We sell household appliances online and ship them by parcel straight to the customer's door. We need a round floor robot that finds its way by lidar, sweeps, vacuums and damp-mops. Scratches, transit damage and clogged brushes cause most returns in this class.

1. Volume is 100,000 a year. The factory cost aim is US$80, packed.
2. It goes under furniture with 110 mm clear, passes between chair legs 370 mm apart and turns on the spot. Empty mass is 3.2 kg at most.
3. Suction is 2,000 Pa. It draws 28 W at full suction and runs 2.3 hours on a charge at its lowest suction.
4. It holds at least 500 ml of dust and 350 ml (0.35 kg) of water. The owner can leave the mop off for carpets.
5. It travels at 0.25 m/s or more, crosses 12 mm door sills and does not fall down stairs.
6. It turns away from furniture at a touch of 8 N or less and leaves no marks.
7. It charges on our existing dock within 8 hours. The dock gives 19 V, 0.6 A through two sprung contacts 66 mm apart, 50 mm behind the robot's front edge and 10 mm above the floor. It sends an infrared beacon.
8. Packed, it passes ISTA 3A parcel drops. It survives containers at -10 to 55 °C. The battery meets UN 38.3.
9. The top stays glossy and unscratched under daily wiping.
10. The owner empties it and clears hair from the main brush and front wheel without tools, and changes the battery and side brushes with one screwdriver.

---

## What the floor asks of it

The design mass is 2.9 kg, or 3.25 kg with water: 31.9 N. Three cases size the running gear.

- **Driving.** With drag at 20 % of the empty weight, each wheel needs 0.2 × 28.4 N × 34 mm / 2 = 0.10 N m.
- **A 12 mm sill.** A 34 mm radius wheel meets the edge 25.9 mm ahead of its axle. With the whole loaded weight on two wheels, each needs 15.9 N × 25.9 mm = 0.41 N m.
- **Jammed against furniture.** At 0.5 N m a wheel, the robot pushes with 2 × 0.5 / 0.034 = 29 N at most.

## Fitting everything into a low disc

The body is 330 mm across. The dust drawer and the mop take the rear, the wheels the middle, and battery, fan and caster the front. The main board lies over the battery.

The height limit settles the lidar's place. The unit's base plate and head, with the cap over them, are 38 mm tall. Standing on the top plate at 77 mm, they would reach 115 mm. Sunk through the deck, they end at 96 mm.

| Choice | Taken | Alternative | Why it loses |
|---|---|---|---|
| Dust | Drawer at the rear | Bin lifted out through the top | Cuts the top plate beside the turret |
| Water | Tank clipped under the drawer | Second drawer that swaps with the first | Another front, latch and set of moulds, against the cost aim |
| Fan | In the chassis, with a duct | In the drawer | Motor and power contacts travel with the dust |
| Wheels | On sprung arms | Fixed | Lose the floor at a sill |
| Top | 3 mm tempered glass | Painted ABS | Scratches under wiping |
| Wheel gears | Moulded, brushed motor | Bought metal gearmotors | Against the cost aim at 200,000 a year |

## A glass top that has to survive the post

The plate weighs 0.52 kg, the heaviest single piece. At 5 mm thick it would add 0.35 kg and take the robot to 3.25 kg, over the limit.

Four arcs of 0.5 mm foam tape hold it. At 55 °C the ABS deck outgrows the glass by 35 K × 81 × 10⁻⁶ × 152 mm = 0.43 mm at the tape's rim, and the foam shears by that much. If the packing limits a drop to 50 g, the plate pulls 254 N on about 15,800 mm² of tape, or 0.016 MPa.

## Keeping the wheels on the floor

When the caster stands on a 12 mm sill and the mop on the floor behind, fixed wheels would hang about 6 mm up. Each wheel therefore sits on an arm that drops 27 mm. Its spring pulls 11.4 N (0.317 N/mm × 35.9 mm), which gives 11.4 × 40 / 56 = 8.1 N at the wheel with the arm up, and about 3.5 N at full drop.

The front edge is 16 mm above the floor. Two skids with 30° ramps beside the caster lift the nose from there.

Four gear pairs give 60.5:1. The motor's 4,850 rpm becomes 80 rpm, or 0.28 m/s. The drive is rated 0.15 N m and peaks at 0.5 N m, against 0.10 and 0.41 needed. Each axle is 6 mm steel in two bronze bushes. The nearer bush's middle lies 3.5 mm from the wheel's middle, so bending is slight.

## Picking up dirt, and letting hair out again

The brush head swings on a shaft and rides on its roller, 2 mm down to 2.6 mm up. A soft silicone bellows joins it to the drawer. The 6 W roller motor gives 7.2 mN m; a belt and one gear pair, 6.7:1, make 48 mN m of that before losses, at 1,200 rpm. We allow 35 mN m for carpet.

The guard under the roller pulls off by two finger tabs. The caster's roller snaps out with its pin.

The bought 2,000 Pa blower draws air through the drawer's filter. One duct carries that air in and the exhaust back to a grille at the rear.

## Touching furniture gently

The bumper slides 3.5 mm on two slotted tongues. Two sprung arms push it out and work the switches. At full travel each spring pulls 6.9 N on a 7.8 mm lever against 30 mm at the tip: 3.6 N for both, before friction and switches. Ribs on the chassis take harder knocks. A rubber pad stands 1.1 mm proud, so upright furniture ahead meets it first. It ends 21 mm ahead of the axle, so a wall exactly alongside touches bare ABS.

## Making 100,000 a year

| Pieces | Material | Process |
|---|---|---|
| Chassis, shells, drawer, tank, gear cases, duct | ABS | Injection moulding |
| Keys, bumper window | PC | Injection moulding |
| Gears | Acetal and PA6 in turn | Injection moulding |
| Caster fork; roller | PA6; acetal | Injection moulding |
| Gear-case covers, bumper arms | Acetal | Injection moulding |
| Tyres, side brush hubs | TPE | Overmoulding |
| Seals, fan mount, bumper pad | EPDM, silicone | Rubber moulding |
| Roller blades, flap, foams | EPDM, foam | Die cutting |
| Axles, shafts, stem | Steel C10C | Cold heading |
| Charge plates; shaft clamps | Brass; galvanised steel | Stamping |
| Springs | Stainless steel 304 | Coiling |
| Boards | FR4 | Etched and soldered |

Moulding asks for about 2 mm walls, 0.6° draft and rounded inside corners. Edges where mould halves slide shut lean 3.5°. In every gear pair acetal runs on PA6. One output gear serves both wheels and the roller, which saves a mould.

Bought complete are the lidar, blower, pump, motors, side gearmotors, filter cartridge and battery. The pack holds four cells, 14.4 V and 3 Ah: 43.2 Wh.

## Leads, assembly and repair

Leads plug in round the edge of the main board and keep slack at the wheel arms, brush head and bumper. Three hang in loops, so the top lifts 80 mm before it is unplugged.

Wheel arms, brush head, fan and duct go into the chassis from above, then the main board. The top, with lidar, keys, glass and bumper, is lowered on and held by eight screws from below. The bumper's lower strip, which reaches under the chassis, is then screwed to the bumper. Battery, roller, guard and side brushes follow from underneath and come off the same way. A wheel motor means taking off that strip and the top.

## Check against the brief

| Need | Verdict |
|---|---|
| 1. Cost | Not costed; to be done before release. Served by the clip-on tank, moulded gears, shared output gear and brushed motors |
| 2. Size, mass | Size met: 330 mm wide (370 allowed), 96 mm high (110). Wheels on the diameter turn it on the spot. The estimated 2.9 kg (3.2) is to be weighed. The side brushes reach 40 mm further but bend |
| 3. Suction | To be tested, with nothing to spare: 2,000 Pa is the blower's rating. Suction is measured with the mouth blocked, so no air flows and the ducts take 0 Pa of it, but leaks past the seals do count, so the blower must be rated higher |
| 3. 28 W | Likely missed: blower, roller, side brushes and lidar take 23.8 W, the wheels up to 6 W more, then pump and boards. The roller's torque above even counts its 6 W as shaft power. Thriftier motors must be found, then tested |
| 3. 2.3 hours | To be tested: allows 43.2 / 2.3 = 18.8 W. Roller, side brushes, lidar and wheels may take 14.8 W, and the blower's lowest step, the pump and the boards must fit the remaining 4 W |
| 4. Dust | About 570 ml estimated; to be tested |
| 4. Water | About 360 ml estimated; to be measured. The slope under the tank's rear edge rises at 45° and ends 16.5 mm up, so a 12 mm sill still meets it. Begun 6 mm further in and carried up to 22 mm, it would take (18.5 × 18 − 12.5 × 12.5) / 2 × 235 mm = 21 ml and leave about 340 ml. The filler's mouth is level with the tank's roof, and its plug stands in a dent in the drawer's floor. A mouth 2 mm lower would shut in up to 2 mm × 19,000 mm² = 38 ml of air |
| 4. Mop off for carpets | Met: the tank unclips by hand |
| 5. Speed | Met: 0.28 m/s against 0.25 |
| 5. Sill | Torque suffices: 0.5 N m against 0.41. Grip is in doubt: from rest it takes a friction of 25.9 / 22 = 1.18, above plain rubber's, so the tyre's lugs must hook the edge or be deepened; to be tested |
| 5. Stairs | Four downward sensors, all ahead of the wheels, so none watches as it reverses; to be tested. Its program, not in the model yet, must let it reverse only along the track it has just driven forward, and forget that track when the robot is lifted |
| 6. Touch, marks | 3.6 N of 8 before friction and switches. At 0.28 m/s the loaded robot brings 0.13 J and the springs take 0.012 J, so it must first slow to about 0.08 m/s by its infrared sensors, which is still to be programmed. To be tested, as are marks from the black pad and the bare ABS at the sides |
| 7. Dock | Contacts met: 66 mm apart, 50 mm behind the front, 9.6 mm up, 14 mm long to take up position. Infrared receivers behind the bumper's window read the beacon; to be tested |
| 7. Charge time | 3 Ah / 0.5 A = 6 h plus the final taper; to be tested |
| 8. Drops, heat, UN 38.3 | To be tested once the packing is designed; the pack's supplier must certify it to UN 38.3 |
| 9. Top | Glass chosen for it; wiping to be tested. The turret cap, trim and rim are bare ABS and the keys PC, which scratch: they need a hard coat |
| 10. Owner's tasks | Met: drawer, guard and caster roller by hand, the rest with one No. 1 cross-head screwdriver |

Three weak spots remain:

- The glass stands 0.5 mm above the shell's rim, so the packing must protect its edge.
- The five screws under the glass end 0.4 to 0.5 mm short of it. They must be flat-ended and never longer than 6.5 mm.
- The robot cannot lift its mop, so the owner must unclip the tank before it cleans carpet.

design.py (build123d, millimetres) builds the pieces and their assembly, and ends with product, the parts list, where each made piece names the folder of its shop programs. Its other words: bodies: what moves as one, the first standing still; joins: how the copies of a body hold; joints: a tree, each at 0 in the pose drawn; stops: copies that meet at the end of a range; couples: gears, screws, belts and cables; followers: pushed along until they touch; rolls: how it runs on the floor; springs: their two ends; cables: drawn only; order: each copy with the way it comes from, and how far; show: about six seconds of the product at work; along: threaded on before the wire is fixed; bends: pressed aside as the other moves; limbs: a latch, tab or flap that bends as part of its piece; yearly: how many are made in a year; spec: the ratings, loads, sizes and flows of such a product; drives: what moves each axis; tools: tool points with their payload. Part 1 of 4:

FILE: design.py
"""+y is forward; the origin lies on the floor under the wheel axle."""

from functools import cache, partial
from math import acos, atan2, cos, degrees, hypot, pi, radians, sin, sqrt, tan

from build123d import *


SIDES = (1, -1)  # right, left
WALL, DRAFT = 2.0, 0.6
LEAN = tan(radians(DRAFT))
FILLET, THIN_FILLET, ROOT_FILLET = 1.0, 0.8, 0.6  # inside corners of full walls, of thin ones and of ribs
SHUT_OFF = 3.5  # the lean of an edge along which a mould's halves shut on each other
PILOT, CLEAR, SMALL_PILOT, SMALL_CLEAR = 2.3, 3.2, 1.7, 2.5  # holes for 2.9 and 2.2 tapping screws
PRESS, WASHER_T = 0.07, 0.5  # a knurled pin's interference in a moulded hole, before knurling; an M2.5 washer


def polar(radius, angle, at=(0, 0)):
    return at[0] + radius * cos(radians(angle)), at[1] + radius * sin(radians(angle))


def turned(point, angle, at=(0, 0)):
    """A point turned about the origin and then carried to 'at'."""
    return polar(hypot(*point), degrees(atan2(point[1], point[0])) + angle, at)


def both(*points):
    return [(side * x, y) for x, y in points for side in SIDES]


# Skin
HEIGHT, BUMPER_R, BODY_R, SKIRT_Z = 96, 165, 162.3, 22
DECK_Z, DECK_TOP, RIM_TOP, RIM_R, WALL_END = 71.3, 73.5, 76.5, 156, -8
GLASS_R, GLASS_Z, GLASS_TOP, LEDGE_R = 154.5, 74, 77, 157.4
TAPE_R, TAPE_WAYS = (134, 152), (0, 90, 180, 270)  # foam tape under the glass
BAY_X, BAY_TOP = 113.8, 69
TURRET, CAP_R, CAP_Z, TRIM_R, SLIT_Z, SLIT_ARC = (0, 22), 36.6, 67, 40, (80, 88), 110
SLIT_WAYS = (30, 150, 270)
CAP_LUGS = [polar(42, angle, TURRET) for angle in (90, 225, 315)]
POWER_KEY, POWER_KEY_D, SIDE_KEYS, SIDE_KEY_D = (0, 122), 19, both(polar(122, 78)), 14
KEY_Z, KEY_BOARD_T, KEY_BOARD, KEY_SCREWS = 69.2, 1.6, (44, 109, 131.8), both((39.5, 119))

# Bumper
BUMPER_Z, BUMPER_TOP, BUMPER_END, BUMPER_WALL, BUMPER_TRAVEL = 20.5, 76.8, -3, 3, 3.5
STRIP_Z, FLANGE_R = 16, 155.3
WINDOW_Z, WINDOW_END, PANE, PAD_Z, PAD_END = (34, 61), 24, 2, (24, 32.5), 21
PANE_END = WINDOW_END + 0.4
EYE_WAYS, EYE_SIDE, EYE_FRONT, EYE_Z = (36, 90, 144), (42, 136), 58, (38, 57)  # openings behind the pane
STRIP_SCREWS, STRIP_BOSS_TOP = both(*[polar(160.2, angle) for angle in (22, 48, 76)]), 29.5
TONGUE_POST, TONGUE_W, TONGUE_Z = (78, 118), 13, 64
FEELER, FEELER_Z, FEELER_T, FEELER_WAY, FEELER_TAIL = (50, 134), 27, 5, 60, 18  # bumper arms
FEELER_PIVOT, FEELER_EYE, FEELER_ANCHOR = 4.6, (2.5, -7.5), (76, 126.5)

# Chassis
FLOOR_Z, FLOOR_T, PAN, PAN_R, FLAT_R, PAN_TOP, WALL_TOP = 10, 2.4, (0, -3), 156.8, 136, 26, 60
BULKHEAD_Y, RIB, RAIL_X, RAIL_T, LOW_WALL = -40, 2.6, 107.8, 2.2, 45
PILOT_POSTS = [(76, 38), (-130, -54)]  # their tips enter sockets of the top shell
POSTS = both(TONGUE_POST, (125, -80)) + [(130, -54), (-94, 22)] + PILOT_POSTS
POST_SEAT, POST_TOP, FRONT_WALLS = 62.6, 66.2, [(43, 20), (75, 18), (105, 18), (137, 20)]
CLIFF_WAYS, CLIFF_R, CLIFF, CLIFF_Z = (36, 76.5, 103.5, 144), 144, (16, 8), 20
BUMPER_STOP_X, CASSETTE_STOP_X = (24, 27), (59, 61)
SKID_X, SKID_Y, SKID_Z, RAMP = (19.8, 22.2), (114, 130), 4, 30  # skids beside the caster, and the angle of all ramps
BATTERY, BATTERY_AT, DOOR_Z, DOOR_T = (78, 38, 38), (26, 80), 12.4, 1.8
BATTERY_SOCKET, SOCKET_BODY, BLADES, BLADE_L = (-8, 75), (14, 6), (-4, 0, 4), 6  # over the pack's left end, where 11 mm beyond the cells hold its protection board and contacts
BATTERY_Z = DOOR_Z + DOOR_T
DOOR_SCREWS = [(BATTERY_AT[0] + side * (BATTERY[0] / 2 + 7.5), 68) for side in SIDES]
PLATE_AT, PLATE, PLATE_T, PLATE_TAB = (33, 115), (18, 14), 0.4, 5
ROCKER, ROCKER_Z, SPEAKER, SPEAKER_D = (-52, 89), 15.5, (12, 42), 20
BOARD_Z, BOARD_T, BOARD_SCREWS = 58.6, 1.6, both((67, 108)) + [(-28, 89), (62, 48)]
BOARD_OUTLINE = [(34, 43), (72, 43), (72, 126), (54, 138), (-54, 138), (-72, 126), (-72, 84), (-18, 84), (-12, 78), (28, 78), (34, 72)]
SWITCH_PITCH, SWITCH_REACH, SWITCH_T, SWITCH_TRAVEL = 6.5, 5.8, 5.8, 1.8  # subminiature microswitch that trips 0.9 in, with 0.6 more to its end

# Wheel arms. Points are (y, z); levels count outward from the gear case's inner face.
WHEEL_R, WHEEL_W, TRACK, HUB_R, LUGS = 34, 16, 230, 30.5, 24
AXLE, PIVOT, ARM_X, ARM_SLOPE, DROP = (0, WHEEL_R), (56, 22), 124.5, 10, 27
STAGES = [(0.7, 12, 32), (0.6, 12, 36), (0.5, 12, 33), (0.5, 12, 33)]  # module, pinion, wheel, from the axle back to the motor
SHIFT = 0.3
LEVEL_A, LEVEL_B, LEVEL_C, CASE_DEPTH, CASE_WALL, CASE_DRAFT = (2.5, 5.5), (6, 9), (9.5, 13), 13.5, 1.9, 1
SPANS = [module * (pinion + wheel) / 2 for module, pinion, wheel in STAGES]
SHAFTS = [polar(sum(SPANS[:k]), ARM_SLOPE, AXLE) for k in range(5)]
AXLE_CASE_R, MOTOR_CASE_R, HORN, STOP_PAD_Z, STOP_X = 14.7, 13.8, (54, 62), 50, 127.6
ARM_SCREWS = [HORN, turned((30, -16.2), ARM_SLOPE, AXLE), turned((-16.8, 0), ARM_SLOPE, AXLE)]
WHEEL_MOTOR = (24.4, 31, 6.4, 2, 17, 3)  # 370 size: can, length, pilot, shaft, hole pitch, thread
AXLE_D, AXLE_TIP, SQUARE, BUSH_D, BUSH_L, PIN_D, PIVOT_D, PIVOT_L = 6, 4, 4.2, 9, 4, 2, 4, 40
HUB_THREAD, HUB_TAP, HUB_DRILL = 2.5, 4.8, (2.05, 6)  # the hub's screw: size, tapped depth, and the drill with its depth
WHEEL_BUSH, WHEEL_SQUARE, ROLLER_BUSH, ROLLER_SQUARE = 10, 7, BUSH_L, 5  # length over the bushes, and of the square
PIVOT_WAIST, PIN_FOOT, PIN_L = -5, 0.9, 14  # the gears' pins are shut in between case and cover
WELL_X, WELL_Y, LUG_X, LUG_Y, SPRING_X = (105, 142.3), (29, 35.4), 134.5, 48, 135  # WELL_Y: the end of the inner wall, and the front wall
PIVOT_END, CLIP_T = LUG_X + 4.5 - PIVOT_L, 0.6
DROP_PEG, SWITCH_PEG, DROP_PEG_D = (20, 45), (49, 52), 5
SPRING_ANCHOR = (SPRING_X, BULKHEAD_Y + RIB / 2)
SWITCH_HIT = turned((SWITCH_PEG[0] - PIVOT[0], SWITCH_PEG[1] - PIVOT[1]), DROP, PIVOT)  # the peg of a dropped arm; it presses the button 1.4 in, and trips it at 26 degrees
DROP_SWITCH, DROP_SWITCH_Z = (148.5, SWITCH_HIT[0] - DROP_PEG_D / 2 + 1.4 - SWITCH_TRAVEL - SWITCH_REACH), SWITCH_HIT[1] - SWITCH_T / 2

# Caster
CASTER, TRAIL, CASTER_R, CASTER_W, FORK_R, FORK_TOP, STEM_D, STEM_TOP, CASTER_PIN_D, CASTER_PIN_L = (0, 128), 6, 10, 14, 18.3, 27, 4, 37, 3, 20
FORK_Z = 18.5  # the rim of the fork lies behind the nose ramp
CASTER_SEAT = 3.2  # the pin is pressed into the roller, which keeps it between the fork's cheeks

# Brush head
ROLLER_R, CORE_R, ROLLER_X, ROLLER_PIN_D, ROLLER_PIN_L, ROLLER_PIN_SEAT = 19, 10, (-73.6, 78.2), 3, 14, 6.5
ROLLER = (-10, ROLLER_R)
HOOD_R, HOOD_X, HOOD_Z, HEAD_PIVOT, HEAD_MID, HEAD_LUG_Y = 22, 82, 7, (20, 34), 12, 24.8
HEAD_SAG, HEAD_LIFT = 4, 5  # the head rides on its roller, which can follow the floor 2 mm down and 2.6 up
THROAT_X, THROAT_Z, THROAT_WALL, THROAT_Y, SPIGOT, MOUTH_Y = 29, (30.5, 43.5), 2.4, (-31, -33), 1.4, -41
BELLOWS_SEAT, BELLOWS_FOLD, BELLOWS_RIM, BELLOWS_FLANGE, LIP_END = -39.5, 5.1, 8, 2, -44.7  # the lips are drawn free; the bin bends them back by 0.7
CREST_Y, FOLD_FOOT, CREST_T, FLANK_T = (-33.1, -38), -38.2, 0.55, 0.5  # the bellows' square fold and its walls
STUDS, STUD_D, STUD_EAR, STUD_NECK = both((38, sum(THROAT_Z) / 2)), 2.6, 7, 1.9  # two barbed studs on ears of its flange
DRIVE_SLOPE, BELT_SPAN, PULLEYS, BELT_PITCH = 48, 21.2, (30, 12), 2  # GT2 belt
PULLEY_R = [teeth * BELT_PITCH / pi / 2 - 0.254 for teeth in PULLEYS]
DRIVE_SHAFTS = [polar(span, DRIVE_SLOPE, ROLLER) for span in (0, SPANS[0], SPANS[0] + BELT_SPAN)]
DRIVE_SCREWS = [turned(at, DRIVE_SLOPE, ROLLER) for at in ((20, 15.6), (20, -15.6), (-12, 11.8))]
HOOD_SCREWS = [(-15, 43.5), (15, 11)]
ROLLER_MOTOR = (27.7, 38, 10, 2.3, 16, 2.5)  # 385 size
HOOK_X, HOOK_Z, HOOK_W, HOOK_RAMP, HOOK_WINDOW, LIP_Y = 55, 18, 7, 0.7, 1.6, -27
PULL_TAB, FINGER_Y, FINGER_Z = (68, 18.5), 33.5, 19  # the guard's finger tabs, and the recesses ahead of them
SADDLES = [HEAD_MID + side * 16.5 for side in SIDES]
CLAMP_Z, CLAMP_REACH = HEAD_PIVOT[1] + 2.1, 7.5
TUFTS = [(sum(ROLLER_X) / 2 + side * (5 + 11 * k), row + 13 * (k - 3)) for row in (0, 180) for side in SIDES for k in range(7)]  # along the roller, angle

# Side brushes
BRUSH, BRUSH_R, BRUSH_Z, GEARMOTOR_Z, GEARMOTOR_WAY, GEARMOTOR_EARS = (95, 95), 71, 5.5, 20.5, 222, [(8, 18), (8, -18)]
BRUSH_TURN = 12

# Fan, duct and lidar
FAN, FAN_R, FAN_Z, FAN_MOTOR_D, FAN_INLET, SNOUT_X = (-50, 50), 33, (35, 53), 32, 26, (-83, -65)
DUCT_X, DUCT_Y, DUCT_Z, DUCT_STEP, DUCT_WALL, DUCT_SCREWS = (-102, -38), 16, (45, 69), 54.5, 1.5, [(-96, 9), (-27, 20)]
EXHAUST_PORT, SUCTION_PORT = (-100, -82.8, 50.2, 65.9), (-77.6, -41, 56.5, 65.9)
LIDAR_Z, LIDAR_BELT_Z, LIDAR_SPAN, LIDAR_PULLEYS, LIDAR_EARS = 62.5, 65, 47, (25.75, 4.25), both((20, 60), (24, -22))

# Cassette
BIN_X, BIN_R, SEAM_Z, BIN_TOP = 113.4, 162.1, 47.5, 68.5
GRILLE_X, GRILLE_SLOT, GRILLE_PITCH, GRILLE_FIRST, GRILLE_SEAM = (-106, -64.5), 3, 5, 4.2, -107.7
LATCH_X, LATCH_Z, LATCH_TRAVEL, LATCH_BACK, LATCH_HOOK = 16.5, (41.5, 62.5), 3.5, -148, -159.4
THUMB_Y, THUMB_R, THUMB_DEPTH = -163, 8, 0.5  # the dish for the thumb runs out at the rim
LATCH_WING, GUIDE_Z, HOOK_TOP, HOOK_FOOT = 20.5, 38.5, 71, -150.5  # the hooks' ramps rise at 20 degrees
BIN_Y, BIN_FLOOR, BIN_UNDER, DUST_WALL, EXHAUST_X = -44, 28.5, 26.9, 2.6, -82
SEAL_W, SEAL_T, SEAL_ROOM = 1.5, 2, 1.4  # sponge strip round the dust room, and the depth of its rebate
HINGE, KNUCKLE_R, LID_OPEN, BODY_KNUCKLE, LID_KNUCKLE = (-42.6, SEAM_Z), 2.3, 188.8, (109, 113.2), (104.5, 108.7)
HINGE_PIN_L, HINGE_SEAT, WINDOW_FLOOR = 8, 1.99, BIN_X - WALL - 1.2  # the side windows reach past the fillet under the bin's floor
CATCH_Y, CATCH_Z, CATCH_W, CATCH_PAD, CATCH_FOOT, CATCH_SWING = -97, 34, 26, (13, 12), 30.5, 4.7
LATCH_SPRING, RETAINER_SCREWS = (0, -143.5), both((22, -140.5))
FILTER, FILTER_Z, FILTER_TOP, PORT_DEPTH = (-79, 2.5, -93.5, -47.5), 45.5, 56, 2.6  # the ports reach past the filter box's ledge and fillets

# Water tank with its mop, which clips under the bin and is left off for dry vacuuming
TANK_X, TANK_Y, TANK_R, TANK_Z, TANK_TOP, TANK_WALL, TANK_FOOT_R, TANK_NOSE = 107.4, -44.3, 159.5, 4, 25.2, 1.5, 147, 11
TANK_LID_X, CLIP_Y, CLIP_L, BEAD_L = 110.95, -82, 32, 14
PUMP, PUMP_Z, PUMP_PITCH, PUMP_EAR, PUMP_ROOM, DRAIN_Y = (-86, -67), 9.1, 20, 12, (-69.5, -75), -81
PUMP_PORTS, PUMP_SCREW = [(PUMP[0] - side * PUMP_PITCH / 2, PUMP[1]) for side in SIDES], (PUMP[0], PUMP[1] + PUMP_EAR)  # inlet, outlet
FILL, FILL_D, FILL_Z, SCOOP_DEPTH, VENT, CONTACTS, CONTACT_BODY = (52, -80), 12, 26.7, 11, (0, -70), (-94.5, 17), (12, 6)
MOP_PLATE_T, TAPE_T, CLOTH_T, SEAL_DEPTH = 1.6, 0.8, 2, 1.2  # the floor squeezes the cloth by 0.4
BRANCHES, BRANCH_STEP, CHANNEL = (48, 24, 12), 6, (3, 0.7)  # the water's way forks three times, to eight drip holes

# Sockets on the main board: kind, middle of the mouth, the way it faces. The speaker's and the 5 V pump's plugs fit no other socket
SOCKET_KINDS = {"VH2": (7.9, 15.4, 8.5), "VH3": (11.8, 15.4, 8.5), "PH2": (5.9, 7.6, 4.8), "PH3": (7.9, 7.6, 4.8), "PH4": (9.9, 7.6, 4.8), "PH8": (17.9, 7.6, 4.8),
                "GH2": (5.8, 4.1, 4.3), "GH6": (10.8, 4.1, 4.3), "GH8": (13.3, 4.1, 4.3)}
SOCKETS = {
    "battery": ("VH3", (7.6, 78), 270), "switch": ("VH2", (18.7, 78), 270), "dock": ("PH2", (14, 138), 90),
    "right wheel": ("PH8", (72, 66), 0), "left wheel": ("PH8", (-60, 84), 270), "right brush": ("PH2", (72, 98), 0), "left brush": ("PH2", (-72, 98), 180),
    "roller": ("PH2", (52, 43), 270), "fan": ("PH4", (-42, 84), 270), "pump": ("PH3", (34, 59), 180), "speaker": ("GH2", (41, 43), 270),
    "right sensors": ("GH8", (32, 138), 90), "left sensors": ("GH8", (-32, 138), 90), "bumper": ("GH6", (0, 138), 90),
    "lidar": ("GH6", (-5, 78), 270), "keys": ("GH6", (-16, 138), 90),
}
VH_REACH, VH_PITCH = 13.4, 3.96  # JST VH: from the mouth to the pins, and between them
KEY_SOCKET = (5, KEY_BOARD[2])

ADD, CUT, KEEP = Mode.ADD, Mode.SUBTRACT, Mode.INTERSECT
ALONG_X, REARWARD = Plane.YZ, Plane.XZ  # sketch planes: (y, z) with levels along +x, and (x, z) with levels along -y


# ---------------------------------------------------------------- Sketches and features


def discs(diameter, *points):
    with BuildSketch(mode=Mode.PRIVATE) as sketch:
        with Locations(*(points or [(0, 0)])):
            Circle(diameter / 2)
    return sketch.sketch


def rect(x0, x1, y0, y1, radius=0):
    with BuildSketch(mode=Mode.PRIVATE) as sketch:
        with Locations(((x0 + x1) / 2, (y0 + y1) / 2)):
            RectangleRounded(abs(x1 - x0), abs(y1 - y0), radius) if radius else Rectangle(abs(x1 - x0), abs(y1 - y0))
    return sketch.sketch


def around(at, width, height, radius=0):
    return rect(at[0] - width / 2, at[0] + width / 2, at[1] - height / 2, at[1] + height / 2, radius)


def poly(*points, radius=0):
    if sum(a[0] * b[1] - b[0] * a[1] for a, b in zip(points, points[1:] + points[:1])) < 0:
        points = points[::-1]
    with BuildSketch(mode=Mode.PRIVATE) as sketch:
        Polygon(*points, align=None)
        if radius:
            fillet(sketch.vertices(), radius)
    return sketch.sketch


def tangent(a, b):
    """The outward direction of the line that runs anticlockwise from circle a to circle b, each (centre, radius)."""
    (p, r), (q, s) = a, b
    return degrees(atan2(q[1] - p[1], q[0] - p[0]) - acos((r - s) / hypot(q[0] - p[0], q[1] - p[1])))


def hull(*circles):
    """The outline of a band laid round circles (centre, radius), listed anticlockwise."""
    ways = [tangent(a, b) for a, b in zip(circles, circles[1:] + circles[:1])]
    with BuildSketch(mode=Mode.PRIVATE) as sketch:
        with BuildLine():
            for k, (at, radius) in enumerate(circles):
                sweep, (onward, next_radius) = (ways[k] - ways[k - 1]) % 360, circles[(k + 1) % len(circles)]
                ThreePointArc(*[polar(radius, ways[k - 1] + sweep * part, at) for part in (0, 0.5, 1)])
                Line(polar(radius, ways[k], at), polar(next_radius, ways[k], onward))
        make_face()
    return sketch.sketch


def mirrored(sketch):
    """A sketch and its twin on the left side."""
    return sketch + Sketch([-face.mirror(Plane.YZ) if face.mirror(Plane.YZ).normal_at().Z < 0 else face.mirror(Plane.YZ) for face in sketch.faces()])


def prism(sketch, start, end, taper=DRAFT, on=Plane.XY):
    """Solids extruded from one level to another; they narrow by the taper on their way."""
    base, way = on.offset(start), on.z_dir * (1 if end > start else -1)
    solids = extrude(base * sketch, abs(end - start), dir=way, mode=Mode.PRIVATE).solids()
    if taper:
        solids = [solid.draft([f for f in solid.faces() if abs(f.normal_at().dot(way)) < 0.01], Plane(base.origin, z_dir=way), taper) for solid in solids]
    return Part(solids)


def pad(sketch, start, end, taper=DRAFT, on=Plane.XY, mode=ADD):
    add(prism(sketch, start, end, taper, on), mode=mode)


def pocket(sketch, start, end, taper=DRAFT, on=Plane.XY):
    pad(sketch, start, end, taper, on, CUT)


def basin(sketch, start, end, radius, taper=DRAFT, on=Plane.XY):
    """A pocket with fillets round its floor and in its corners."""
    rooms = prism(sketch, start, end, taper, on).solids()
    add([room.fillet(radius, [e for e in corners(room, -1) if abs(on.to_local_coords(e.center()).Z - start) > 0.01]) for room in rooms], mode=CUT)


def bore(diameter, points, start, end, on=Plane.XY):
    pocket(discs(diameter, *points), start, end, 0, on)


def corners(piece, way):
    """The edges at which two faces of a piece meet in a sharp corner: inside (1) or outside (-1)."""
    first, found = {}, ShapeList()
    for face in piece.faces():
        for edge in face.edges():
            normal = face.normal_at(edge @ 0.5)
            if edge in first and way * normal.cross(edge % 0.5).dot(first[edge]) > 0.3:
                found.append(edge)
            first[edge] = normal
    return found


def inside_corners(piece):
    return corners(piece, 1)


def ring(*profile, at=(0, 0), middle=90, arc=360):
    """A profile of (radius, z) revolved about an upright axis, over an arc about its middle direction."""
    face = Pos(*at) * Rot(0, 0, middle - arc / 2) * (Plane.XZ * poly(*profile))
    return revolve(face, Axis((*at, 0), (0, 0, 1)), arc, mode=Mode.PRIVATE)


def lathe(*profile, mode=ADD, **where):
    add(ring(*profile, **where), mode=mode)


def gear_teeth(module, count, shift):
    """20 degree involute teeth with 0.15 module of backlash a pair; one tooth points along +x."""
    pitch = module * count / 2
    base, tip, root = pitch * cos(radians(20)), pitch + module * (1 + shift), pitch - module * (1.25 - shift)
    involute = lambda r: tan(acos(min(base / r, 1))) - acos(min(base / r, 1))
    half = lambda r: degrees(module * (pi / 2 + 2 * shift * tan(radians(20)) - 0.075) / (2 * pitch) + involute(pitch) - involute(r))
    flank = [max(base, root) + (tip - max(base, root)) * part for part in (0, 0.45, 1)]
    edges, step = [], 360 / count
    for turn in (k * step for k in range(count)):
        for hand in SIDES:
            edges.append(Edge.make_three_point_arc(*[polar(r, turn + hand * half(r)) for r in flank]))
            if root < base:
                edges.append(Edge.make_line(polar(root, turn + hand * half(base)), polar(base, turn + hand * half(base))))
        edges.append(Edge.make_line(polar(tip, turn - half(tip)), polar(tip, turn + half(tip))))
        edges.append(Edge.make_line(polar(root, turn + half(flank[0])), polar(root, turn + step - half(flank[0]))))
    return Sketch([Face(Wire(edges))])


def meshing(turn, teeth, mate, way):
    """The turn of a gear of 'mate' teeth that lies in direction 'way' from a gear of 'teeth' which stands at 'turn'."""
    return way + 180 + 180 / mate - (turn - way) * teeth / mate


# ---------------------------------------------------------------- Top shell and turret


def wall_r(z):
    return BODY_R - LEAN * (z - SKIRT_Z)


def rear_wall(*profile):
    """A revolved profile, kept behind the bumper and clear of the cassette's bay."""
    with BuildPart(mode=Mode.PRIVATE) as part:
        lathe(*profile)
        pocket(rect(-400, 400, WALL_END, 400), RIM_TOP + 1, SKIRT_Z - 1, -DRAFT)
        pocket(rect(-BAY_X, BAY_X, -400, -60), BAY_TOP, SKIRT_Z - 1, -DRAFT)
    return part.part


HEAD_STOPS, THROAT_TOP = both((30, -26)), THROAT_Z[1] + THROAT_WALL
HEAD_STOP_Z = HEAD_PIVOT[1] + (THROAT_TOP - HEAD_PIVOT[1]) / cos(radians(HEAD_LIFT)) + (HEAD_PIVOT[0] - HEAD_STOPS[0][1] + 2.5) * tan(radians(HEAD_LIFT))


@cache
def make_top_shell():
    with BuildPart() as part:
        lathe((0, DECK_Z), (LEDGE_R, DECK_Z), (LEDGE_R, DECK_TOP), (0, DECK_TOP))
        # Upper walls of the wheel wells, which keep what the tyres throw up from the boards
        inner, outer, front, foot = WELL_X[0] - 2.3, WELL_X[0] - 0.3, WELL_Y[1] + WALL, 51
        pad(mirrored(rect(inner, outer, BULKHEAD_Y + RIB + 0.2, WELL_Y[0])), DECK_Z, LOW_WALL - 0.7)
        pad(mirrored(rect(inner, outer, WELL_Y[0] - 1, front) + rect(inner, ARM_X - 0.7, WELL_Y[1], front)), DECK_Z, foot)
        fillet([e for e in inside_corners(part.part) if e.center().Z > foot + FILLET], FILLET)
        # Rear wall and rim
        add(rear_wall((BODY_R, SKIRT_Z), (wall_r(73.6), 73.6), (159.6, RIM_TOP), (RIM_R + 0.6, RIM_TOP), (RIM_R, RIM_TOP - 0.6), (RIM_R - 0.1, DECK_Z), (157.8, DECK_Z),
                      (158, 73), (159, 73), (wall_r(72.2) - WALL, 72.2), (BODY_R - WALL, SKIRT_Z)))
        # Stiffening skirt behind the bumper, and ribs that hold the cassette down
        lathe((149.8, DECK_Z), (150, 68), (151.2, 68), (151.4, DECK_Z), arc=184)
        pad(mirrored(rect(34, 35.3, -150, -48) + rect(84, 85.3, -128, -48)), DECK_Z, BAY_TOP, 1)
        # Screw bosses, and the stops of the wheel arms and the brush head
        pad(discs(7.5, *POSTS), DECK_Z, POST_TOP, 1)
        pad(discs(9.8, *PILOT_POSTS), DECK_Z, POST_TOP - 2, 1)
        for at in PILOT_POSTS:
            lathe((0, POST_TOP), (3.35, POST_TOP), (3.4, POST_TOP - 1.6), (3.8, POST_TOP - 2), (0, POST_TOP - 2), at=at, mode=CUT)
        pad(discs(6.4, *LIDAR_EARS), DECK_Z, LIDAR_Z, 1)
        pad(discs(5, *CAP_LUGS), DECK_Z, CAP_Z + WALL, 1)
        pad(discs(5, *KEY_SCREWS), DECK_Z, KEY_Z, 1)
        pad(discs(6.5, *both((STOP_X, 0))), DECK_Z, STOP_PAD_Z)
        pad(discs(5 + 2 * LEAN * (DECK_Z - HEAD_STOP_Z), *HEAD_STOPS), DECK_Z, HEAD_STOP_Z)
        pocket(discs(3, *both((STOP_X, 0))), STOP_PAD_Z, DECK_Z)
        pocket(discs(2.6, *HEAD_STOPS), HEAD_STOP_Z, DECK_Z)
        bore(PILOT, POSTS + LIDAR_EARS, LIDAR_Z, DECK_TOP)
        bore(SMALL_PILOT, CAP_LUGS + KEY_SCREWS, CAP_Z, DECK_TOP)
        # Openings for turret and keys, and notches for the bumper's tongues
        pocket(discs(2 * CAP_R + 0.4, TURRET) + discs(POWER_KEY_D + 0.4, POWER_KEY) + discs(SIDE_KEY_D + 0.4, *SIDE_KEYS), DECK_Z, DECK_TOP, 0)
        pocket(mirrored(around((TONGUE_POST[0], 140), TONGUE_W + 2.6, 40)) - discs(2 * GLASS_R - 2.4), DECK_Z, DECK_TOP, 0)
    return part.part


@cache
def make_top_plate():
    with BuildPart() as part:
        pad(discs(2 * GLASS_R), GLASS_Z, GLASS_TOP, 0)
        chamfer(part.edges().sort_by(Axis.Z)[-1], 0.6)
        pocket(discs(2 * TRIM_R + 0.8, TURRET) + discs(POWER_KEY_D + 0.8, POWER_KEY) + discs(SIDE_KEY_D + 0.8, *SIDE_KEYS), GLASS_Z, GLASS_TOP, 0)
    return part.part


@cache
def make_plate_tape():
    """A quarter ring of double-sided foam tape, which shears as the deck grows under the glass."""
    return cut_sheet((discs(2 * TAPE_R[1]) - discs(2 * TAPE_R[0])) & poly((0, 4), (200, 204), (-200, 204)), GLASS_Z - DECK_TOP)


def cap_r(z):
    return CAP_R - 0.018 * (z - CAP_Z)


CAP_INSIDE = [(cap_r(z) - wall, z) for z, wall in ((93.2, WALL + 0.1), (SLIT_Z[0] - 1, WALL + 0.1), (CAP_Z, WALL))]


def slit(way, inner, outer):
    """One of the scanner's three windows, with round corners."""
    wedge = ring((inner, SLIT_Z[0]), (outer, SLIT_Z[0]), (outer, SLIT_Z[1]), (inner, SLIT_Z[1]), middle=way, arc=SLIT_ARC).solid()
    return wedge.fillet(1.8, [e for e in wedge.edges().filter_by(GeomType.LINE) if abs(e.tangent_at().Z) < 0.1])


@cache
def make_turret_cap():
    with BuildPart() as part:
        top = HEIGHT - WALL
        lathe((CAP_R, CAP_Z), (cap_r(94.2), 94.2), (cap_r(HEIGHT) - 1.8, HEIGHT), (0, HEIGHT), (0, top), (cap_r(top) - 2.8, top), *CAP_INSIDE)
        add([slit(way, 30, 45) for way in SLIT_WAYS], mode=CUT)
        lugs = [(x - TURRET[0], y - TURRET[1]) for x, y in CAP_LUGS]
        for x, y in lugs:
            pad(hull(((x, y), 3.5), ((x * 0.8, y * 0.8), 5)) - discs(2 * CAP_R - WALL), CAP_Z, CAP_Z + WALL, 0)
        bore(SMALL_CLEAR, lugs, CAP_Z, CAP_Z + WALL)
    return part.part


@cache
def make_turret_trim():
    with BuildPart() as part:
        lathe((CAP_R + 0.1, DECK_TOP), (TRIM_R, DECK_TOP), (TRIM_R, GLASS_TOP - 0.3), (TRIM_R - 0.4, GLASS_TOP + 0.1), (TRIM_R - 1.2, GLASS_TOP + 0.1), (CAP_R + 0.1, GLASS_TOP - 1))
    return part.part


def key(diameter):
    """A touch key that also guides its lamp's light."""
    r = diameter / 2
    with BuildPart() as part:
        lathe((r - 1.5, KEY_Z), (r + 1.5, KEY_Z), (r + 1.5, DECK_Z), (r, DECK_Z), (r - 0.08, GLASS_TOP - 0.4), (r - 0.5, GLASS_TOP), (0, GLASS_TOP), (0, GLASS_TOP - 1.5), (r - 1.6, GLASS_TOP - 1.5))
    return part.part


@cache
def make_power_key():
    return key(POWER_KEY_D)


@cache
def make_side_key():
    return key(SIDE_KEY_D)


@cache
def make_touch_spring():
    """It stands on a touch pad and presses its flat spiral under the key's roof, drawn fitted."""
    top = GLASS_TOP - 1.5
    with BuildPart() as part:
        lathe((3.95, KEY_Z), (4.25, KEY_Z), (4.25, top - 0.3), (5.2, top - 0.3), (5.2, top), (2, top), (2, top - 0.3), (3.95, top - 0.3))
    return part.part


# ---------------------------------------------------------------- Bumper


def bumper_r(z, inset=0):
    return BUMPER_R - LEAN * (z - BUMPER_Z) - inset


def band(z0, z1, outer, inner):
    """The profile of a band that lies between two depths under the bumper's face."""
    return (bumper_r(z0, outer), z0), (bumper_r(z1, outer), z1), (bumper_r(z1, inner), z1), (bumper_r(z0, inner), z0)


def behind(y):
    return rect(-400, 400, -400, y)


def eyes():
    """The openings behind the pane: right, front and left."""
    inside = ring((0, 0), (BUMPER_R - 4.5, 0), (BUMPER_R - 4.5, HEIGHT), (0, HEIGHT))
    land = sqrt(bumper_r(EYE_Z[1], PANE) ** 2 - (EYE_SIDE[1] + 0.7) ** 2)  # it blunts the slanted edge of a side opening
    right, left = (rect(0, side * 200, *EYE_SIDE) + rect(side * land, side * 200, EYE_SIDE[0], EYE_SIDE[1] + 2) for side in SIDES)
    plans = right, rect(-EYE_FRONT, EYE_FRONT, 0, 200), left
    return [prism(plan, *EYE_Z, 0) - inside for plan in plans]


def tongue_plan():
    return mirrored(rect(TONGUE_POST[0] - TONGUE_W / 2, TONGUE_POST[0] + TONGUE_W / 2, TONGUE_POST[1], 170) + discs(TONGUE_W, TONGUE_POST))


@cache
def make_bumper():
    under, centre = BUMPER_TOP - WALL, (0, BUMPER_TRAVEL)
    with BuildPart() as part:
        lathe((BUMPER_R, BUMPER_Z), (bumper_r(73.6), 73.6), (161.6, BUMPER_TOP), (150, BUMPER_TOP), (150, under), (161, under),
              (bumper_r(74.3, BUMPER_WALL), 74.3), (BUMPER_R - BUMPER_WALL, BUMPER_Z), arc=190)
        pocket(behind(BUMPER_END), BUMPER_TOP, BUMPER_Z, -DRAFT)
        lathe((0, under), (FLANGE_R, under), (FLANGE_R, BUMPER_TOP - 0.6), (FLANGE_R + 0.6, BUMPER_TOP), (0, BUMPER_TOP), at=centre, mode=CUT)
        # Rebate for the pane, and the sensors' openings behind it
        add(ring(*band(*WINDOW_Z, -2, PANE), arc=180) - prism(behind(WINDOW_END), 0, HEIGHT, 0), mode=CUT)
        add(eyes(), mode=CUT)
        # Two slotted tongues guide it and keep it from coming off; pushed in, it meets ribs on the chassis first
        slot = BUMPER_TRAVEL + 0.4
        web = ring((120, TONGUE_Z), (FLANGE_R + 1.8, TONGUE_Z), (FLANGE_R + 2, under), (FLANGE_R, under), (FLANGE_R - 0.1, TONGUE_Z + WALL), (120, TONGUE_Z + WALL), at=centre, arc=120)
        add(web & prism(tongue_plan(), TONGUE_Z, under, -SHUT_OFF))
        pocket(mirrored(hull((TONGUE_POST, 3.4), ((TONGUE_POST[0], TONGUE_POST[1] + slot), 3.4))) & rect(-99, 99, TONGUE_POST[1] - 3.2, TONGUE_POST[1] + slot + 3.2), TONGUE_Z, TONGUE_Z + WALL, 0)
        # Bosses for the lower strip
        for x, y in STRIP_SCREWS:
            pad(hull(((x, y), 2.3), ((x * 1.008, y * 1.008), 2.6)), STRIP_BOSS_TOP, BUMPER_Z)
        bore(SMALL_PILOT, STRIP_SCREWS, BUMPER_Z, STRIP_BOSS_TOP - 1.2)
    return part.part


@cache
def make_bumper_window():
    with BuildPart() as part:
        lathe(*band(WINDOW_Z[0] + 0.15, WINDOW_Z[1] - 0.15, 0, PANE - 0.08), arc=180)
        pocket(behind(PANE_END), WINDOW_Z[0], WINDOW_Z[1])
    return part.part


@cache
def make_bumper_pad():
    low, high = PAD_Z
    with BuildPart() as part:
        lathe((bumper_r(low), low), (bumper_r(low, -1.1), low), (bumper_r(high, -1.1), high - 0.5), (bumper_r(high, -0.6), high), (bumper_r(high), high), arc=180)
        pocket(behind(PAD_END), low, high)
    return part.part


@cache
def make_bumper_strip():
    with BuildPart() as part:
        lathe((BUMPER_R, BUMPER_Z), (BUMPER_R - 0.2, STRIP_Z + 1.5), (BUMPER_R - 1.7, STRIP_Z), (151.5, STRIP_Z), (151.5, STRIP_Z + 1.8),
              (BUMPER_R - 2.5, STRIP_Z + 1.8), (BUMPER_R - 2.3, BUMPER_Z), arc=190)
        pocket(behind(BUMPER_END + 0.6), BUMPER_Z, STRIP_Z, -SHUT_OFF)
        pocket(mirrored(rect(SKID_X[0] - 1.2, SKID_X[1] + 1.2, 140, PAN_R + PAN[1] + BUMPER_TRAVEL - 1)), STRIP_Z, STRIP_Z + 1.8, 0)  # notches for the skids
        pad(discs(7.4, *STRIP_SCREWS), STRIP_Z + 1.8, BUMPER_Z, 1)
        bore(4.8, STRIP_SCREWS, STRIP_Z, STRIP_Z + WALL)
        bore(SMALL_CLEAR, STRIP_SCREWS, STRIP_Z, BUMPER_Z)
    return part.part


@cache
def make_sensor_strip():
    """Flexible board with infrared obstacle sensors and dock receivers."""
    with BuildPart() as part:
        lathe(*band(42, 53, BUMPER_WALL, BUMPER_WALL + 0.6), arc=156)
        for way in EYE_WAYS:
            add([ring(*band(45, 50, PANE + 0.2, BUMPER_WALL + 0.1), middle=way + step, arc=3) for step in (-14, 0, 14)])
        lathe(*band(45, 50, BUMPER_WALL + 0.5, BUMPER_WALL + 3), arc=4)
    return part.part


FEELER_TIP = polar(bumper_r(FEELER_Z + FEELER_T, BUMPER_WALL + 2.5), FEELER_WAY, (-FEELER[0], -FEELER[1]))


@cache
def make_bumper_arm():
    """Even about its middle plane, so that it is turned over for the left side."""
    with BuildPart() as part:
        for end in SIDES:
            pad(discs(8.6) + hull(((0, 0), 1.8), (FEELER_TIP, 1.2)) + discs(5, FEELER_TIP) + rect(-1.2, 1.2, -FEELER_TAIL - 2, 0), 0, end * FEELER_T / 2, 0)
        pad(discs(5, FEELER_EYE), -1, 1, 0)
        bore(FEELER_PIVOT + 0.3, [(0, 0)], -FEELER_T, FEELER_T)
        bore(1.8, [(FEELER_EYE[0] + 0.2, FEELER_EYE[1])], -1, 1)
    return part.part


# ---------------------------------------------------------------- Cassette: the dust bin, and the water tank that clips under it


def bin_plan(inset=0):
    return rect(-BIN_X + inset, BIN_X - inset, -200, BIN_Y - inset) & discs(2 * (BIN_R - inset))


def latch_box(grow=0):
    return rect(-27 - grow, 27 + grow, -200, -135 + grow)


def exhaust_way(grow=0):
    return poly((-200, 0), (EXHAUST_X + grow, 0), (EXHAUST_X + grow, -101), (-54 + grow, -170), (-200, -170))


def catch_room(grow=0):
    return rect(106.5 - grow, 200, -200, CATCH_Y + CATCH_W / 2 + 2 + grow)


def dust_room(grow=0):
    wall = DUST_WALL - grow
    return bin_plan(wall) - latch_box(wall) - exhaust_way(wall) - catch_room(wall)


def side_rooms():
    return bin_plan(WALL) & (latch_box() + exhaust_way() + catch_room())


def grille(count, way):
    """Slots that count up or down from the seam."""
    levels = [SEAM_Z + way * (GRILLE_FIRST + k * GRILLE_PITCH) for k in range(count)]
    return Sketch() + [rect(*GRILLE_X, z - GRILLE_SLOT / 2, z + GRILLE_SLOT / 2, 0.6) for z in levels]


def latch_window():
    return rect(-LATCH_X - 0.3, LATCH_X + 0.3, LATCH_Z[0] - LATCH_TRAVEL, LATCH_Z[1], 0) - rect(-30, 30, 0, 45) + rect(-LATCH_X - 0.3, LATCH_X + 0.3, LATCH_Z[0] - LATCH_TRAVEL, 50, 2.5)


def through_face(sketch, depth=WALL + 1.2):
    """What a sketch, seen from behind, takes out of the cassette's curved face."""
    return prism(sketch, 100, 200, 0, REARWARD) - prism(discs(2 * (BIN_R - depth)), 0, HEIGHT, 0)


def inlet(grow=0):
    return rect(-THROAT_X - grow, THROAT_X + grow, THROAT_Z[0] - grow, THROAT_Z[1] + grow, 4 + grow)


def port(sizes, grow=0):
    x0, x1, z0, z1 = sizes
    return rect(x0 - grow, x1 + grow, z0 - grow, z1 + grow, 2 + grow)


def ports(grow=0):
    return port(EXHAUST_PORT, grow) + port(SUCTION_PORT, grow)


def side_windows():
    """A notch for a catch's finger pad, with a shoulder for a barb at each side, and the window for the tank's clip. The pad swings rearward as the lid opens."""
    pad_half, half = CATCH_PAD[0] / 2, CATCH_W / 2
    return (rect(CATCH_Y - pad_half - 2.5, CATCH_Y + pad_half + 0.5, CATCH_Z, SEAM_Z) + rect(CATCH_Y - half - 2.5, CATCH_Y + half + 0.5, CATCH_FOOT - 1, CATCH_Z + 0.1)
            + rect(CLIP_Y - BEAD_L / 2 - 0.3, CLIP_Y + BEAD_L / 2 + 0.3, TANK_TOP - 0.9, BIN_UNDER))


def clam_face(end):
    """The seams and the latch's window in one half of the bin, which reaches from the seam to that end."""
    way = 1 if end > SEAM_Z else -1
    lathe((BIN_R - 0.4, SEAM_Z), (BIN_R + 1, SEAM_Z), (BIN_R + 1, SEAM_Z + way * 1.4), middle=270, arc=100, mode=CUT)
    add(through_face(rect(GRILLE_SEAM - 0.3, GRILLE_SEAM + 0.3, SEAM_Z, end), 0.6), mode=CUT)
    add(through_face(latch_window(), WALL + 1), mode=CUT)


def knuckles(own, other, hole):
    for side in SIDES:
        bore(2 * KNUCKLE_R + 0.6, [HINGE], side * (other[0] - 0.3), side * (other[1] + 0.3), ALONG_X)
        pad(discs(2 * KNUCKLE_R, HINGE), side * own[0], side * own[1], 0, ALONG_X)
        bore(hole, [HINGE], side * own[0], side * own[1], ALONG_X)


@cache
def make_bin_body():
    with BuildPart() as part:
        pad(bin_plan(), SEAM_Z, SKIRT_Z)
        # Its rooms, two ribs that keep the filter up in the shut lid, and the room for the tank's lid
        pocket(side_rooms() + dust_room(), SEAM_Z, BIN_FLOOR)
        pad(Sketch([rect(EXHAUST_X + 1, FILTER[0] + 3, y - 0.8, y + 0.8) for y in (FILTER[2] + 4, FILTER[3] - 6)]), BIN_FLOOR, FILTER_Z - 0.1)
        pad(fill_dent(WALL), BIN_FLOOR - 1, 2 * BIN_FLOOR - BIN_UNDER)  # the floor rises over the tank's plug
        pocket(rect(-BIN_X + WALL + 0.2, BIN_X - WALL - 0.2, -200, 0) & discs(2 * (BIN_R - WALL - 0.2)), SKIRT_Z, BIN_UNDER, 1)
        fillet(inside_corners(part.part), THIN_FILLET)
        basin(fill_dent(), BIN_UNDER, BIN_FLOOR, THIN_FILLET)
        clam_face(SKIRT_Z)
        add([through_face(grille(4, -1) & rect(-200, 0, BIN_FLOOR, SEAM_Z)), through_face(grille(4, -1), 1)], mode=CUT)
        # Dust inlet, windows and hinge
        pocket(inlet(), -BIN_Y - 1, -BIN_Y + DUST_WALL + 0.5, 0, REARWARD)
        for side in SIDES:
            pocket(side_windows(), side * (BIN_X + 1), side * WINDOW_FLOOR, 0, ALONG_X)
        knuckles(BODY_KNUCKLE, LID_KNUCKLE, HINGE_SEAT)
    return part.part


def filter_plan(inset=0):
    return rect(FILTER[0] + inset, FILTER[1] - inset, FILTER[2] + inset, FILTER[3] - inset)

@cache
def make_bin_lid():
    roof, inside, half = BIN_TOP - WALL, BIN_X - WALL, CATCH_W / 2
    with BuildPart() as part:
        pad(bin_plan(), SEAM_Z, BIN_TOP)
        # Its rooms, with a thicker wall over each catch, and the clean air's room over the filter box
        pocket(side_rooms() - mirrored(rect(inside - 1.8, BIN_X, CATCH_Y - half - 0.3, CATCH_Y + half + 2.3)), SEAM_Z, roof)
        pocket(dust_room() - filter_plan(-1.6), SEAM_Z, roof)
        pocket(filter_plan(1.2) - [rect(x, x + 1.2, y - 4.5, y + 4.5) for x in (-36, -20, -6) for y in FILTER[2:]], SEAM_Z, roof)
        # Guides and bosses for the latch
        pad(mirrored(rect(LATCH_X + 0.6, LATCH_WING + 2.3, LATCH_BACK - 4.1, LATCH_BACK + 2.1)), roof, GUIDE_Z)
        pad(mirrored(rect(LATCH_WING + 1, 27.5, LATCH_BACK - 1.9, LATCH_BACK - 0.1)), roof, SEAM_Z)
        pad(discs(5.2, *RETAINER_SCREWS), roof, SEAM_Z)
        fillet(inside_corners(part.part), FILLET)
        clam_face(BIN_TOP)
        add(through_face(grille(3, 1)), mode=CUT)
        add(through_face(discs(2.4, (-111, 60)), 1.2), mode=CUT)
        # Rebate for the seal, filter box, ports and hinge
        pocket(dust_room(SEAL_W + 0.1), SEAM_Z, SEAM_Z + SEAL_ROOM, 0)
        pocket(filter_plan(), FILTER_Z, FILTER_TOP)
        pocket(ports(), -BIN_Y - 1, -FILTER[3] + PORT_DEPTH, 0, REARWARD)
        knuckles(LID_KNUCKLE, BODY_KNUCKLE, PIN_D + 0.2)
        # Channels, screw holes and slot for the latch
        pocket(rect(-LATCH_WING - 0.2, LATCH_WING + 0.2, LATCH_BACK - 2.1, LATCH_BACK + 0.1), roof, GUIDE_Z, -DRAFT)
        bore(SMALL_PILOT, RETAINER_SCREWS, SEAM_Z, SEAM_Z + 7)
        pocket(rect(-8, 8, LATCH_HOOK - 0.6, HOOK_FOOT + 0.4), LATCH_Z[1], BIN_TOP)
        # A catch at each side holds the lid down on its seal: a springy leaf with two barbs, and a finger pad flush with the wall
        pad_w, pad_h = CATCH_PAD
        leaf = poly((inside - 0.3, SEAM_Z), (inside - 0.48, CATCH_FOOT), (inside - 1.45, CATCH_FOOT), (inside - 1.63, SEAM_Z))
        barb = poly((inside - 0.7, CATCH_Z), (inside + 0.65, CATCH_Z), (inside + 0.65, CATCH_Z - 0.6), (inside - 0.48, CATCH_FOOT), (inside - 0.7, CATCH_FOOT))
        pad(mirrored(leaf), -CATCH_Y - half, -CATCH_Y + half, 0, REARWARD)
        for side in SIDES:
            pad(mirrored(barb), -CATCH_Y + side * (half - 3.5), -CATCH_Y + side * half, 0, REARWARD)
            pad(rect(CATCH_Y - pad_w / 2, CATCH_Y + pad_w / 2, CATCH_FOOT + 0.3, CATCH_FOOT + 0.3 + pad_h, 1), side * (inside - 0.7), side * (BIN_X - 0.2), 1, ALONG_X)
    return part.part


@cache
def make_lid_seal():
    """Drawn at its free height; the shut lid squeezes it by 30 %."""
    return cut_sheet(dust_room(SEAL_W + 0.1) - dust_room(0.1), SEAL_T)


@cache
def make_latch():
    low, high = LATCH_Z
    back = -LATCH_BACK
    with BuildPart() as part:
        pad(rect(-LATCH_X, LATCH_X, low, high + 10, 3) & rect(-30, 30, 0, high + WALL), back + WALL, BIN_R + 2, on=REARWARD)
        pad(discs(2 * BIN_R + 1.2), 0, HEIGHT, 0, mode=KEEP)
        pocket(rect(-30, 30, -200, -150) - discs(2 * (BIN_R - WALL - 0.6)), high, HEIGHT, 0)
        basin(rect(-LATCH_X + 3, LATCH_X - 3, low + 3, high + 10, 1.5) & rect(-30, 30, 0, high + 0.3), BIN_R + 2, back + WALL, FILLET, 1, REARWARD)
        chamfer([e for e in part.faces().filter_by(GeomType.CYLINDER).sort_by(Axis.Y)[0].outer_wire().edges() if e.center().Z < high - 0.5], 0.6)
        lathe((0, low + 3 - THUMB_DEPTH), (THUMB_R - 3, low + 3 - THUMB_DEPTH), (THUMB_R + 3, low + 3 + THUMB_DEPTH), (0, low + 3 + THUMB_DEPTH), at=(0, THUMB_Y), mode=CUT)
        # Guide wings that taper with their channels, spring seat and two ramped hooks
        pad(rect(-LATCH_X, LATCH_X, low, high + WALL), back + 0.1, back + WALL, 0, REARWARD)
        spread = LEAN * (BIN_TOP - WALL - low)
        pad(mirrored(rect(LATCH_X - 1.5, LATCH_WING, LATCH_BACK - WALL - spread, LATCH_BACK + spread)), low, high + WALL)
        pad(rect(-3.5, 3.5, high, high + WALL), back + 0.1, -LATCH_SPRING[1] - 3, on=REARWARD)
        ramp = poly((LATCH_HOOK, high + 1), (LATCH_HOOK, HOOK_TOP), (LATCH_HOOK + 0.7, HOOK_TOP), (HOOK_FOOT, BIN_TOP - 0.3), (HOOK_FOOT, high + 1))
        add(prism(ramp, -10, 10, 0, ALONG_X) & prism(mirrored(rect(4.5, 7.5, high + 1, HEIGHT)), -HOOK_FOOT, 160, 1, REARWARD))
    return part.part


TANK_FLOOR, TANK_HEEL = TANK_Z + TANK_WALL, TANK_Y - (TANK_NOSE - TANK_Z) / tan(radians(RAMP))


def tank_plan(inset=0, half=TANK_X):
    return rect(-half + inset, half - inset, -200, TANK_Y - inset) & discs(2 * (TANK_R - inset))


def under_ramp(inset=0):
    """What lies under the ramp on which the tank and its mop ride over a sill."""
    nose, slope = TANK_NOSE + inset / cos(radians(RAMP)), tan(radians(RAMP))
    return prism(poly((TANK_Y + 1, nose + slope), (TANK_Y - nose / slope, 0), (TANK_Y + 1, 0)), -BIN_X, BIN_X, 0, ALONG_X)


def tank_form(inset):
    """The tank's outside. Its rear edge slopes at 45 degrees, from the foot up to 'bend'."""
    rim, bend = TANK_R - inset, TANK_Z + TANK_R - TANK_FOOT_R
    with BuildPart(mode=Mode.PRIVATE) as part:
        pad(rect(-TANK_X + inset, TANK_X - inset, -200, TANK_Y - inset), TANK_TOP, TANK_Z + inset)
        lathe((0, TANK_Z + inset), (TANK_FOOT_R - inset * 0.41, TANK_Z + inset), (rim - 0.09, bend + inset * 0.41), (rim, TANK_TOP), (0, TANK_TOP), mode=KEEP)
        add(under_ramp(inset), mode=CUT)
    return part.part


def pump_room(grow=0):
    return rect(-120 - grow, PUMP_ROOM[0] + grow, PUMP_ROOM[1] - grow, grow)


def contact_notch():
    return prism(around((CONTACTS[0], TANK_Y), CONTACT_BODY[0] + 0.1, 5), CONTACTS[1] - CONTACT_BODY[1] / 2, TANK_TOP, -SHUT_OFF)


@cache
def make_water_tank():
    """It holds about 360 ml; the pump has a dry room of its own, which the lid closes."""
    with BuildPart() as part:
        add(tank_form(0))
        add(tank_form(TANK_WALL), mode=CUT)
        pad(mirrored(rect(35, 36.4, -128, -62)), TANK_FLOOR, TANK_TOP)  # baffles
        add([solid & tank_form(0.5) for solid in (prism(pump_room(1.8) - pump_room(), TANK_FLOOR, TANK_TOP), prism(discs(5.2, PUMP_SCREW), TANK_FLOOR, PUMP_Z + 4, 1))])
        # Pump seats with grooves for 4 x 1 O-rings, the drain to the pump, and the notch for the contacts
        pad(discs(8.6, *PUMP_PORTS), TANK_FLOOR, PUMP_Z, 1)
        fillet(inside_corners(part.part), THIN_FILLET)
        bore(5.6, PUMP_PORTS, PUMP_Z, PUMP_Z - SEAL_DEPTH)
        bore(4.2, PUMP_PORTS, PUMP_Z, TANK_Z)
        bore(SMALL_PILOT, [PUMP_SCREW], PUMP_Z + 4, PUMP_Z - 1.8)
        bore(CHANNEL[0], [(PUMP_PORTS[0][0], DRAIN_Y)], TANK_FLOOR, TANK_Z)
        add(contact_notch(), mode=CUT)
        # Lugs over the bay's rails, so that it can't drop off inside the robot
        pad(mirrored(Sketch([rect(TANK_X - 1, TANK_LID_X, y - 1.2, y + 1.2) for y in (-50, -106)])), TANK_TOP, SKIRT_Z + 0.2)
    return part.part


def fill_dent(grow=0):
    """The dent in the bin's floor, which takes the plug and its tab."""
    return hull((FILL, 9.5 + grow), ((FILL[0] + 22, FILL[1]), 7.5 + grow))


def fill_scoop(grow=0):
    return hull(((FILL[0] + 22, FILL[1]), 7.5 + grow), ((FILL[0] + 28, FILL[1]), 7.5 + grow))


@cache
def make_tank_lid():
    """Welded on the tank. It has the filler and the vent, and a springy beam with a bead at each side."""
    top, edge = TANK_TOP + TANK_WALL, TANK_LID_X
    with BuildPart() as part:
        pad(tank_plan(0, edge), TANK_TOP, top, 0)
        chamfer(part.faces().sort_by(Axis.Z)[-1].edges().sort_by(Axis.Y)[:-1], 0.4)  # it clears the fillet under the bin's floor
        # The plug lies on the lid, and its tab over a scoop for the finger
        pad(fill_scoop(TANK_WALL), TANK_TOP, top - SCOOP_DEPTH - TANK_WALL)
        fillet(inside_corners(part.part), THIN_FILLET)
        basin(fill_scoop(-0.1), top, top - SCOOP_DEPTH, THIN_FILLET)
        rim = tank_plan(TANK_WALL + 0.1) - pump_room(2.2)
        pad(Sketch([rim.face().fillet_2d(FILLET, rim.vertices())]) - tank_plan(TANK_WALL + 1.2), TANK_TOP, TANK_TOP - 1.2, 0)  # locating lip
        bore(FILL_D, [FILL], FILL_Z, FILL_Z - TANK_WALL)
        bore(2, [VENT], TANK_TOP, top)
        # Clips: the two let go at a pull of about 28 N
        pad(mirrored(around((edge - 0.7, CLIP_Y), 1.4, CLIP_L + 6)), TANK_TOP, TANK_TOP - 1.5, 0)
        pocket(mirrored(around((edge - 2.05, CLIP_Y), 1.3, CLIP_L)), TANK_TOP, top, 0)
        pad(mirrored(poly((edge - 0.4, TANK_TOP - 0.95), (edge, TANK_TOP - 0.95), (edge + 0.95, TANK_TOP), (edge, top), (edge - 0.4, top))), -CLIP_Y - BEAD_L / 2, -CLIP_Y + BEAD_L / 2, 0, REARWARD)
    return part.part


@cache
def make_vent_membrane():
    return cut_sheet(discs(8), 0.2)  # it lets air into the tank, and no water out


def mop_plan(grow=0, front=TANK_HEEL):
    plan = rect(-104 - grow, 104 + grow, -200, front) & discs(2 * (TANK_FOOT_R - 11 + grow))
    return Sketch([plan.face().fillet_2d(8, plan.vertices())])


def water_ways():
    """The runs from the drain to the pump and from the pump to the drip holes, which all lie equally far from it; and those holes."""
    y = PUMP[1]
    runs, ends = [((PUMP_PORTS[0][0], DRAIN_Y), PUMP_PORTS[0]), (PUMP_PORTS[1], (0, y))], [0]
    for reach in BRANCHES:
        runs += [run for x in ends for run in (((x, y), (x, y - BRANCH_STEP)), ((x - reach, y - BRANCH_STEP), (x + reach, y - BRANCH_STEP)))]
        y, ends = y - BRANCH_STEP, [x + side * reach for x in ends for side in SIDES]
    return runs, [(x, y) for x in ends]


@cache
def make_mop_plate():
    """Welded under the tank, whose floor roofs its channels."""
    (runs, drips), (width, depth) = water_ways(), CHANNEL
    with BuildPart() as part:
        pad(mop_plan(0, TANK_HEEL - 0.9), TANK_Z, TANK_Z - MOP_PLATE_T, 0)
        add(under_ramp(), mode=CUT)
        pocket(Sketch() + [rect(a[0] - width / 2, b[0] + width / 2, min(a[1], b[1]) - width / 2, max(a[1], b[1]) + width / 2) for a, b in runs], TANK_Z, TANK_Z - depth, 0)
        bore(1, drips, TANK_Z, 0)
    return part.part


def cut_sheet(sketch, thickness):
    with BuildPart() as part:
        extrude(sketch, thickness, dir=(0, 0, 1))
    return part.part


@cache
def make_mop_cloth():
    return cut_sheet(mop_plan(1, TANK_HEEL - 3), CLOTH_T)


@cache
def make_hook_tape():
    return cut_sheet(around((0, 0), 130, 16), TAPE_T)


@cache
def make_fill_plug():
    r, under = FILL_D / 2, FILL_Z - TANK_WALL
    with BuildPart() as part:
        lathe((0, under - 2), (r - 0.5, under - 2), (r + 0.4, under - 0.6), (r + 0.1, under), (r + 0.1, FILL_Z), (r + 2, FILL_Z), (r + 2, FILL_Z + 1.5),
              (r - 1.6, FILL_Z + 1.5), (r - 1.8, under - 0.4), (0, under - 0.4))
        pad(rect(r, r + 15, -4, 4, 2), FILL_Z, FILL_Z + 1.5, 0)
    return part.part


@cache
def make_pump():
    with BuildPart() as part:  # solenoid diaphragm pump
        pad(around((0, 0), 14, 30, 2), 0, 12, 0)
        pad(rect(-15, -6, -3, 3, 1), 4, 5.5, 0)
        pad(discs(4, (0, PUMP_PITCH / 2), (0, -PUMP_PITCH / 2)), 0, -3.8, 0)
        bore(2, [(0, PUMP_PITCH / 2), (0, -PUMP_PITCH / 2)], -3.8, 3)
        pocket(around((0, 0), 2, PUMP_PITCH), 1.5, 3, 0)
        bore(SMALL_CLEAR, [(-PUMP_EAR, 0)], 4, 5.5)
    return part.part


@cache
def make_pump_seal():
    with BuildPart() as part:
        Torus(2.5, 0.5)
    return part.part


@cache
def make_contact_pads():
    x, z = CONTACTS
    half, low = CONTACT_BODY[0] / 2, z - CONTACT_BODY[1] / 2
    with BuildPart() as part:
        pad(rect(x - half, x + half, low, TANK_TOP), -TANK_Y + 0.1, -TANK_Y + TANK_WALL + 0.15, 0, REARWARD)
        pad(rect(x - half - 1.5, x + half + 1.5, low - 1.5, TANK_TOP), -TANK_Y + TANK_WALL + 0.15, -TANK_Y + TANK_WALL + 1.8, 0, REARWARD)
    return part.part


@cache
def make_spring_pins():
    (x, z), (width, height), front = CONTACTS, CONTACT_BODY, BULKHEAD_Y + RIB - 0.04
    with BuildPart() as part:
        pad(around(CONTACTS, width, height), -front, -BULKHEAD_Y + 1, 0, REARWARD)
        pad(around(CONTACTS, width + 2.4, height + 2.4), -front - 1.5, -front, 0, REARWARD)
        pad(discs(2, (x - 3, z), (x + 3, z)), -BULKHEAD_Y + 1, -TANK_Y + 0.1, 0, REARWARD)
    return part.part


@cache
def make_latch_retainer():
    with BuildPart() as part:
        pad(rect(-26, 26, LATCH_BACK + 2.6, -136, 2) + rect(-14, 14, LATCH_BACK + 0.6, -140), SEAM_Z - 1.8, SEAM_Z, 0)
        pad(discs(3.6, LATCH_SPRING), SEAM_Z, SEAM_Z + 9.5, 1)
        bore(SMALL_CLEAR, RETAINER_SCREWS, SEAM_Z - 1.8, SEAM_Z)
    return part.part


FRAME_WALL, FOAM_T = 1.3, 2
FILTER_SEAT = FILTER_Z + FRAME_WALL
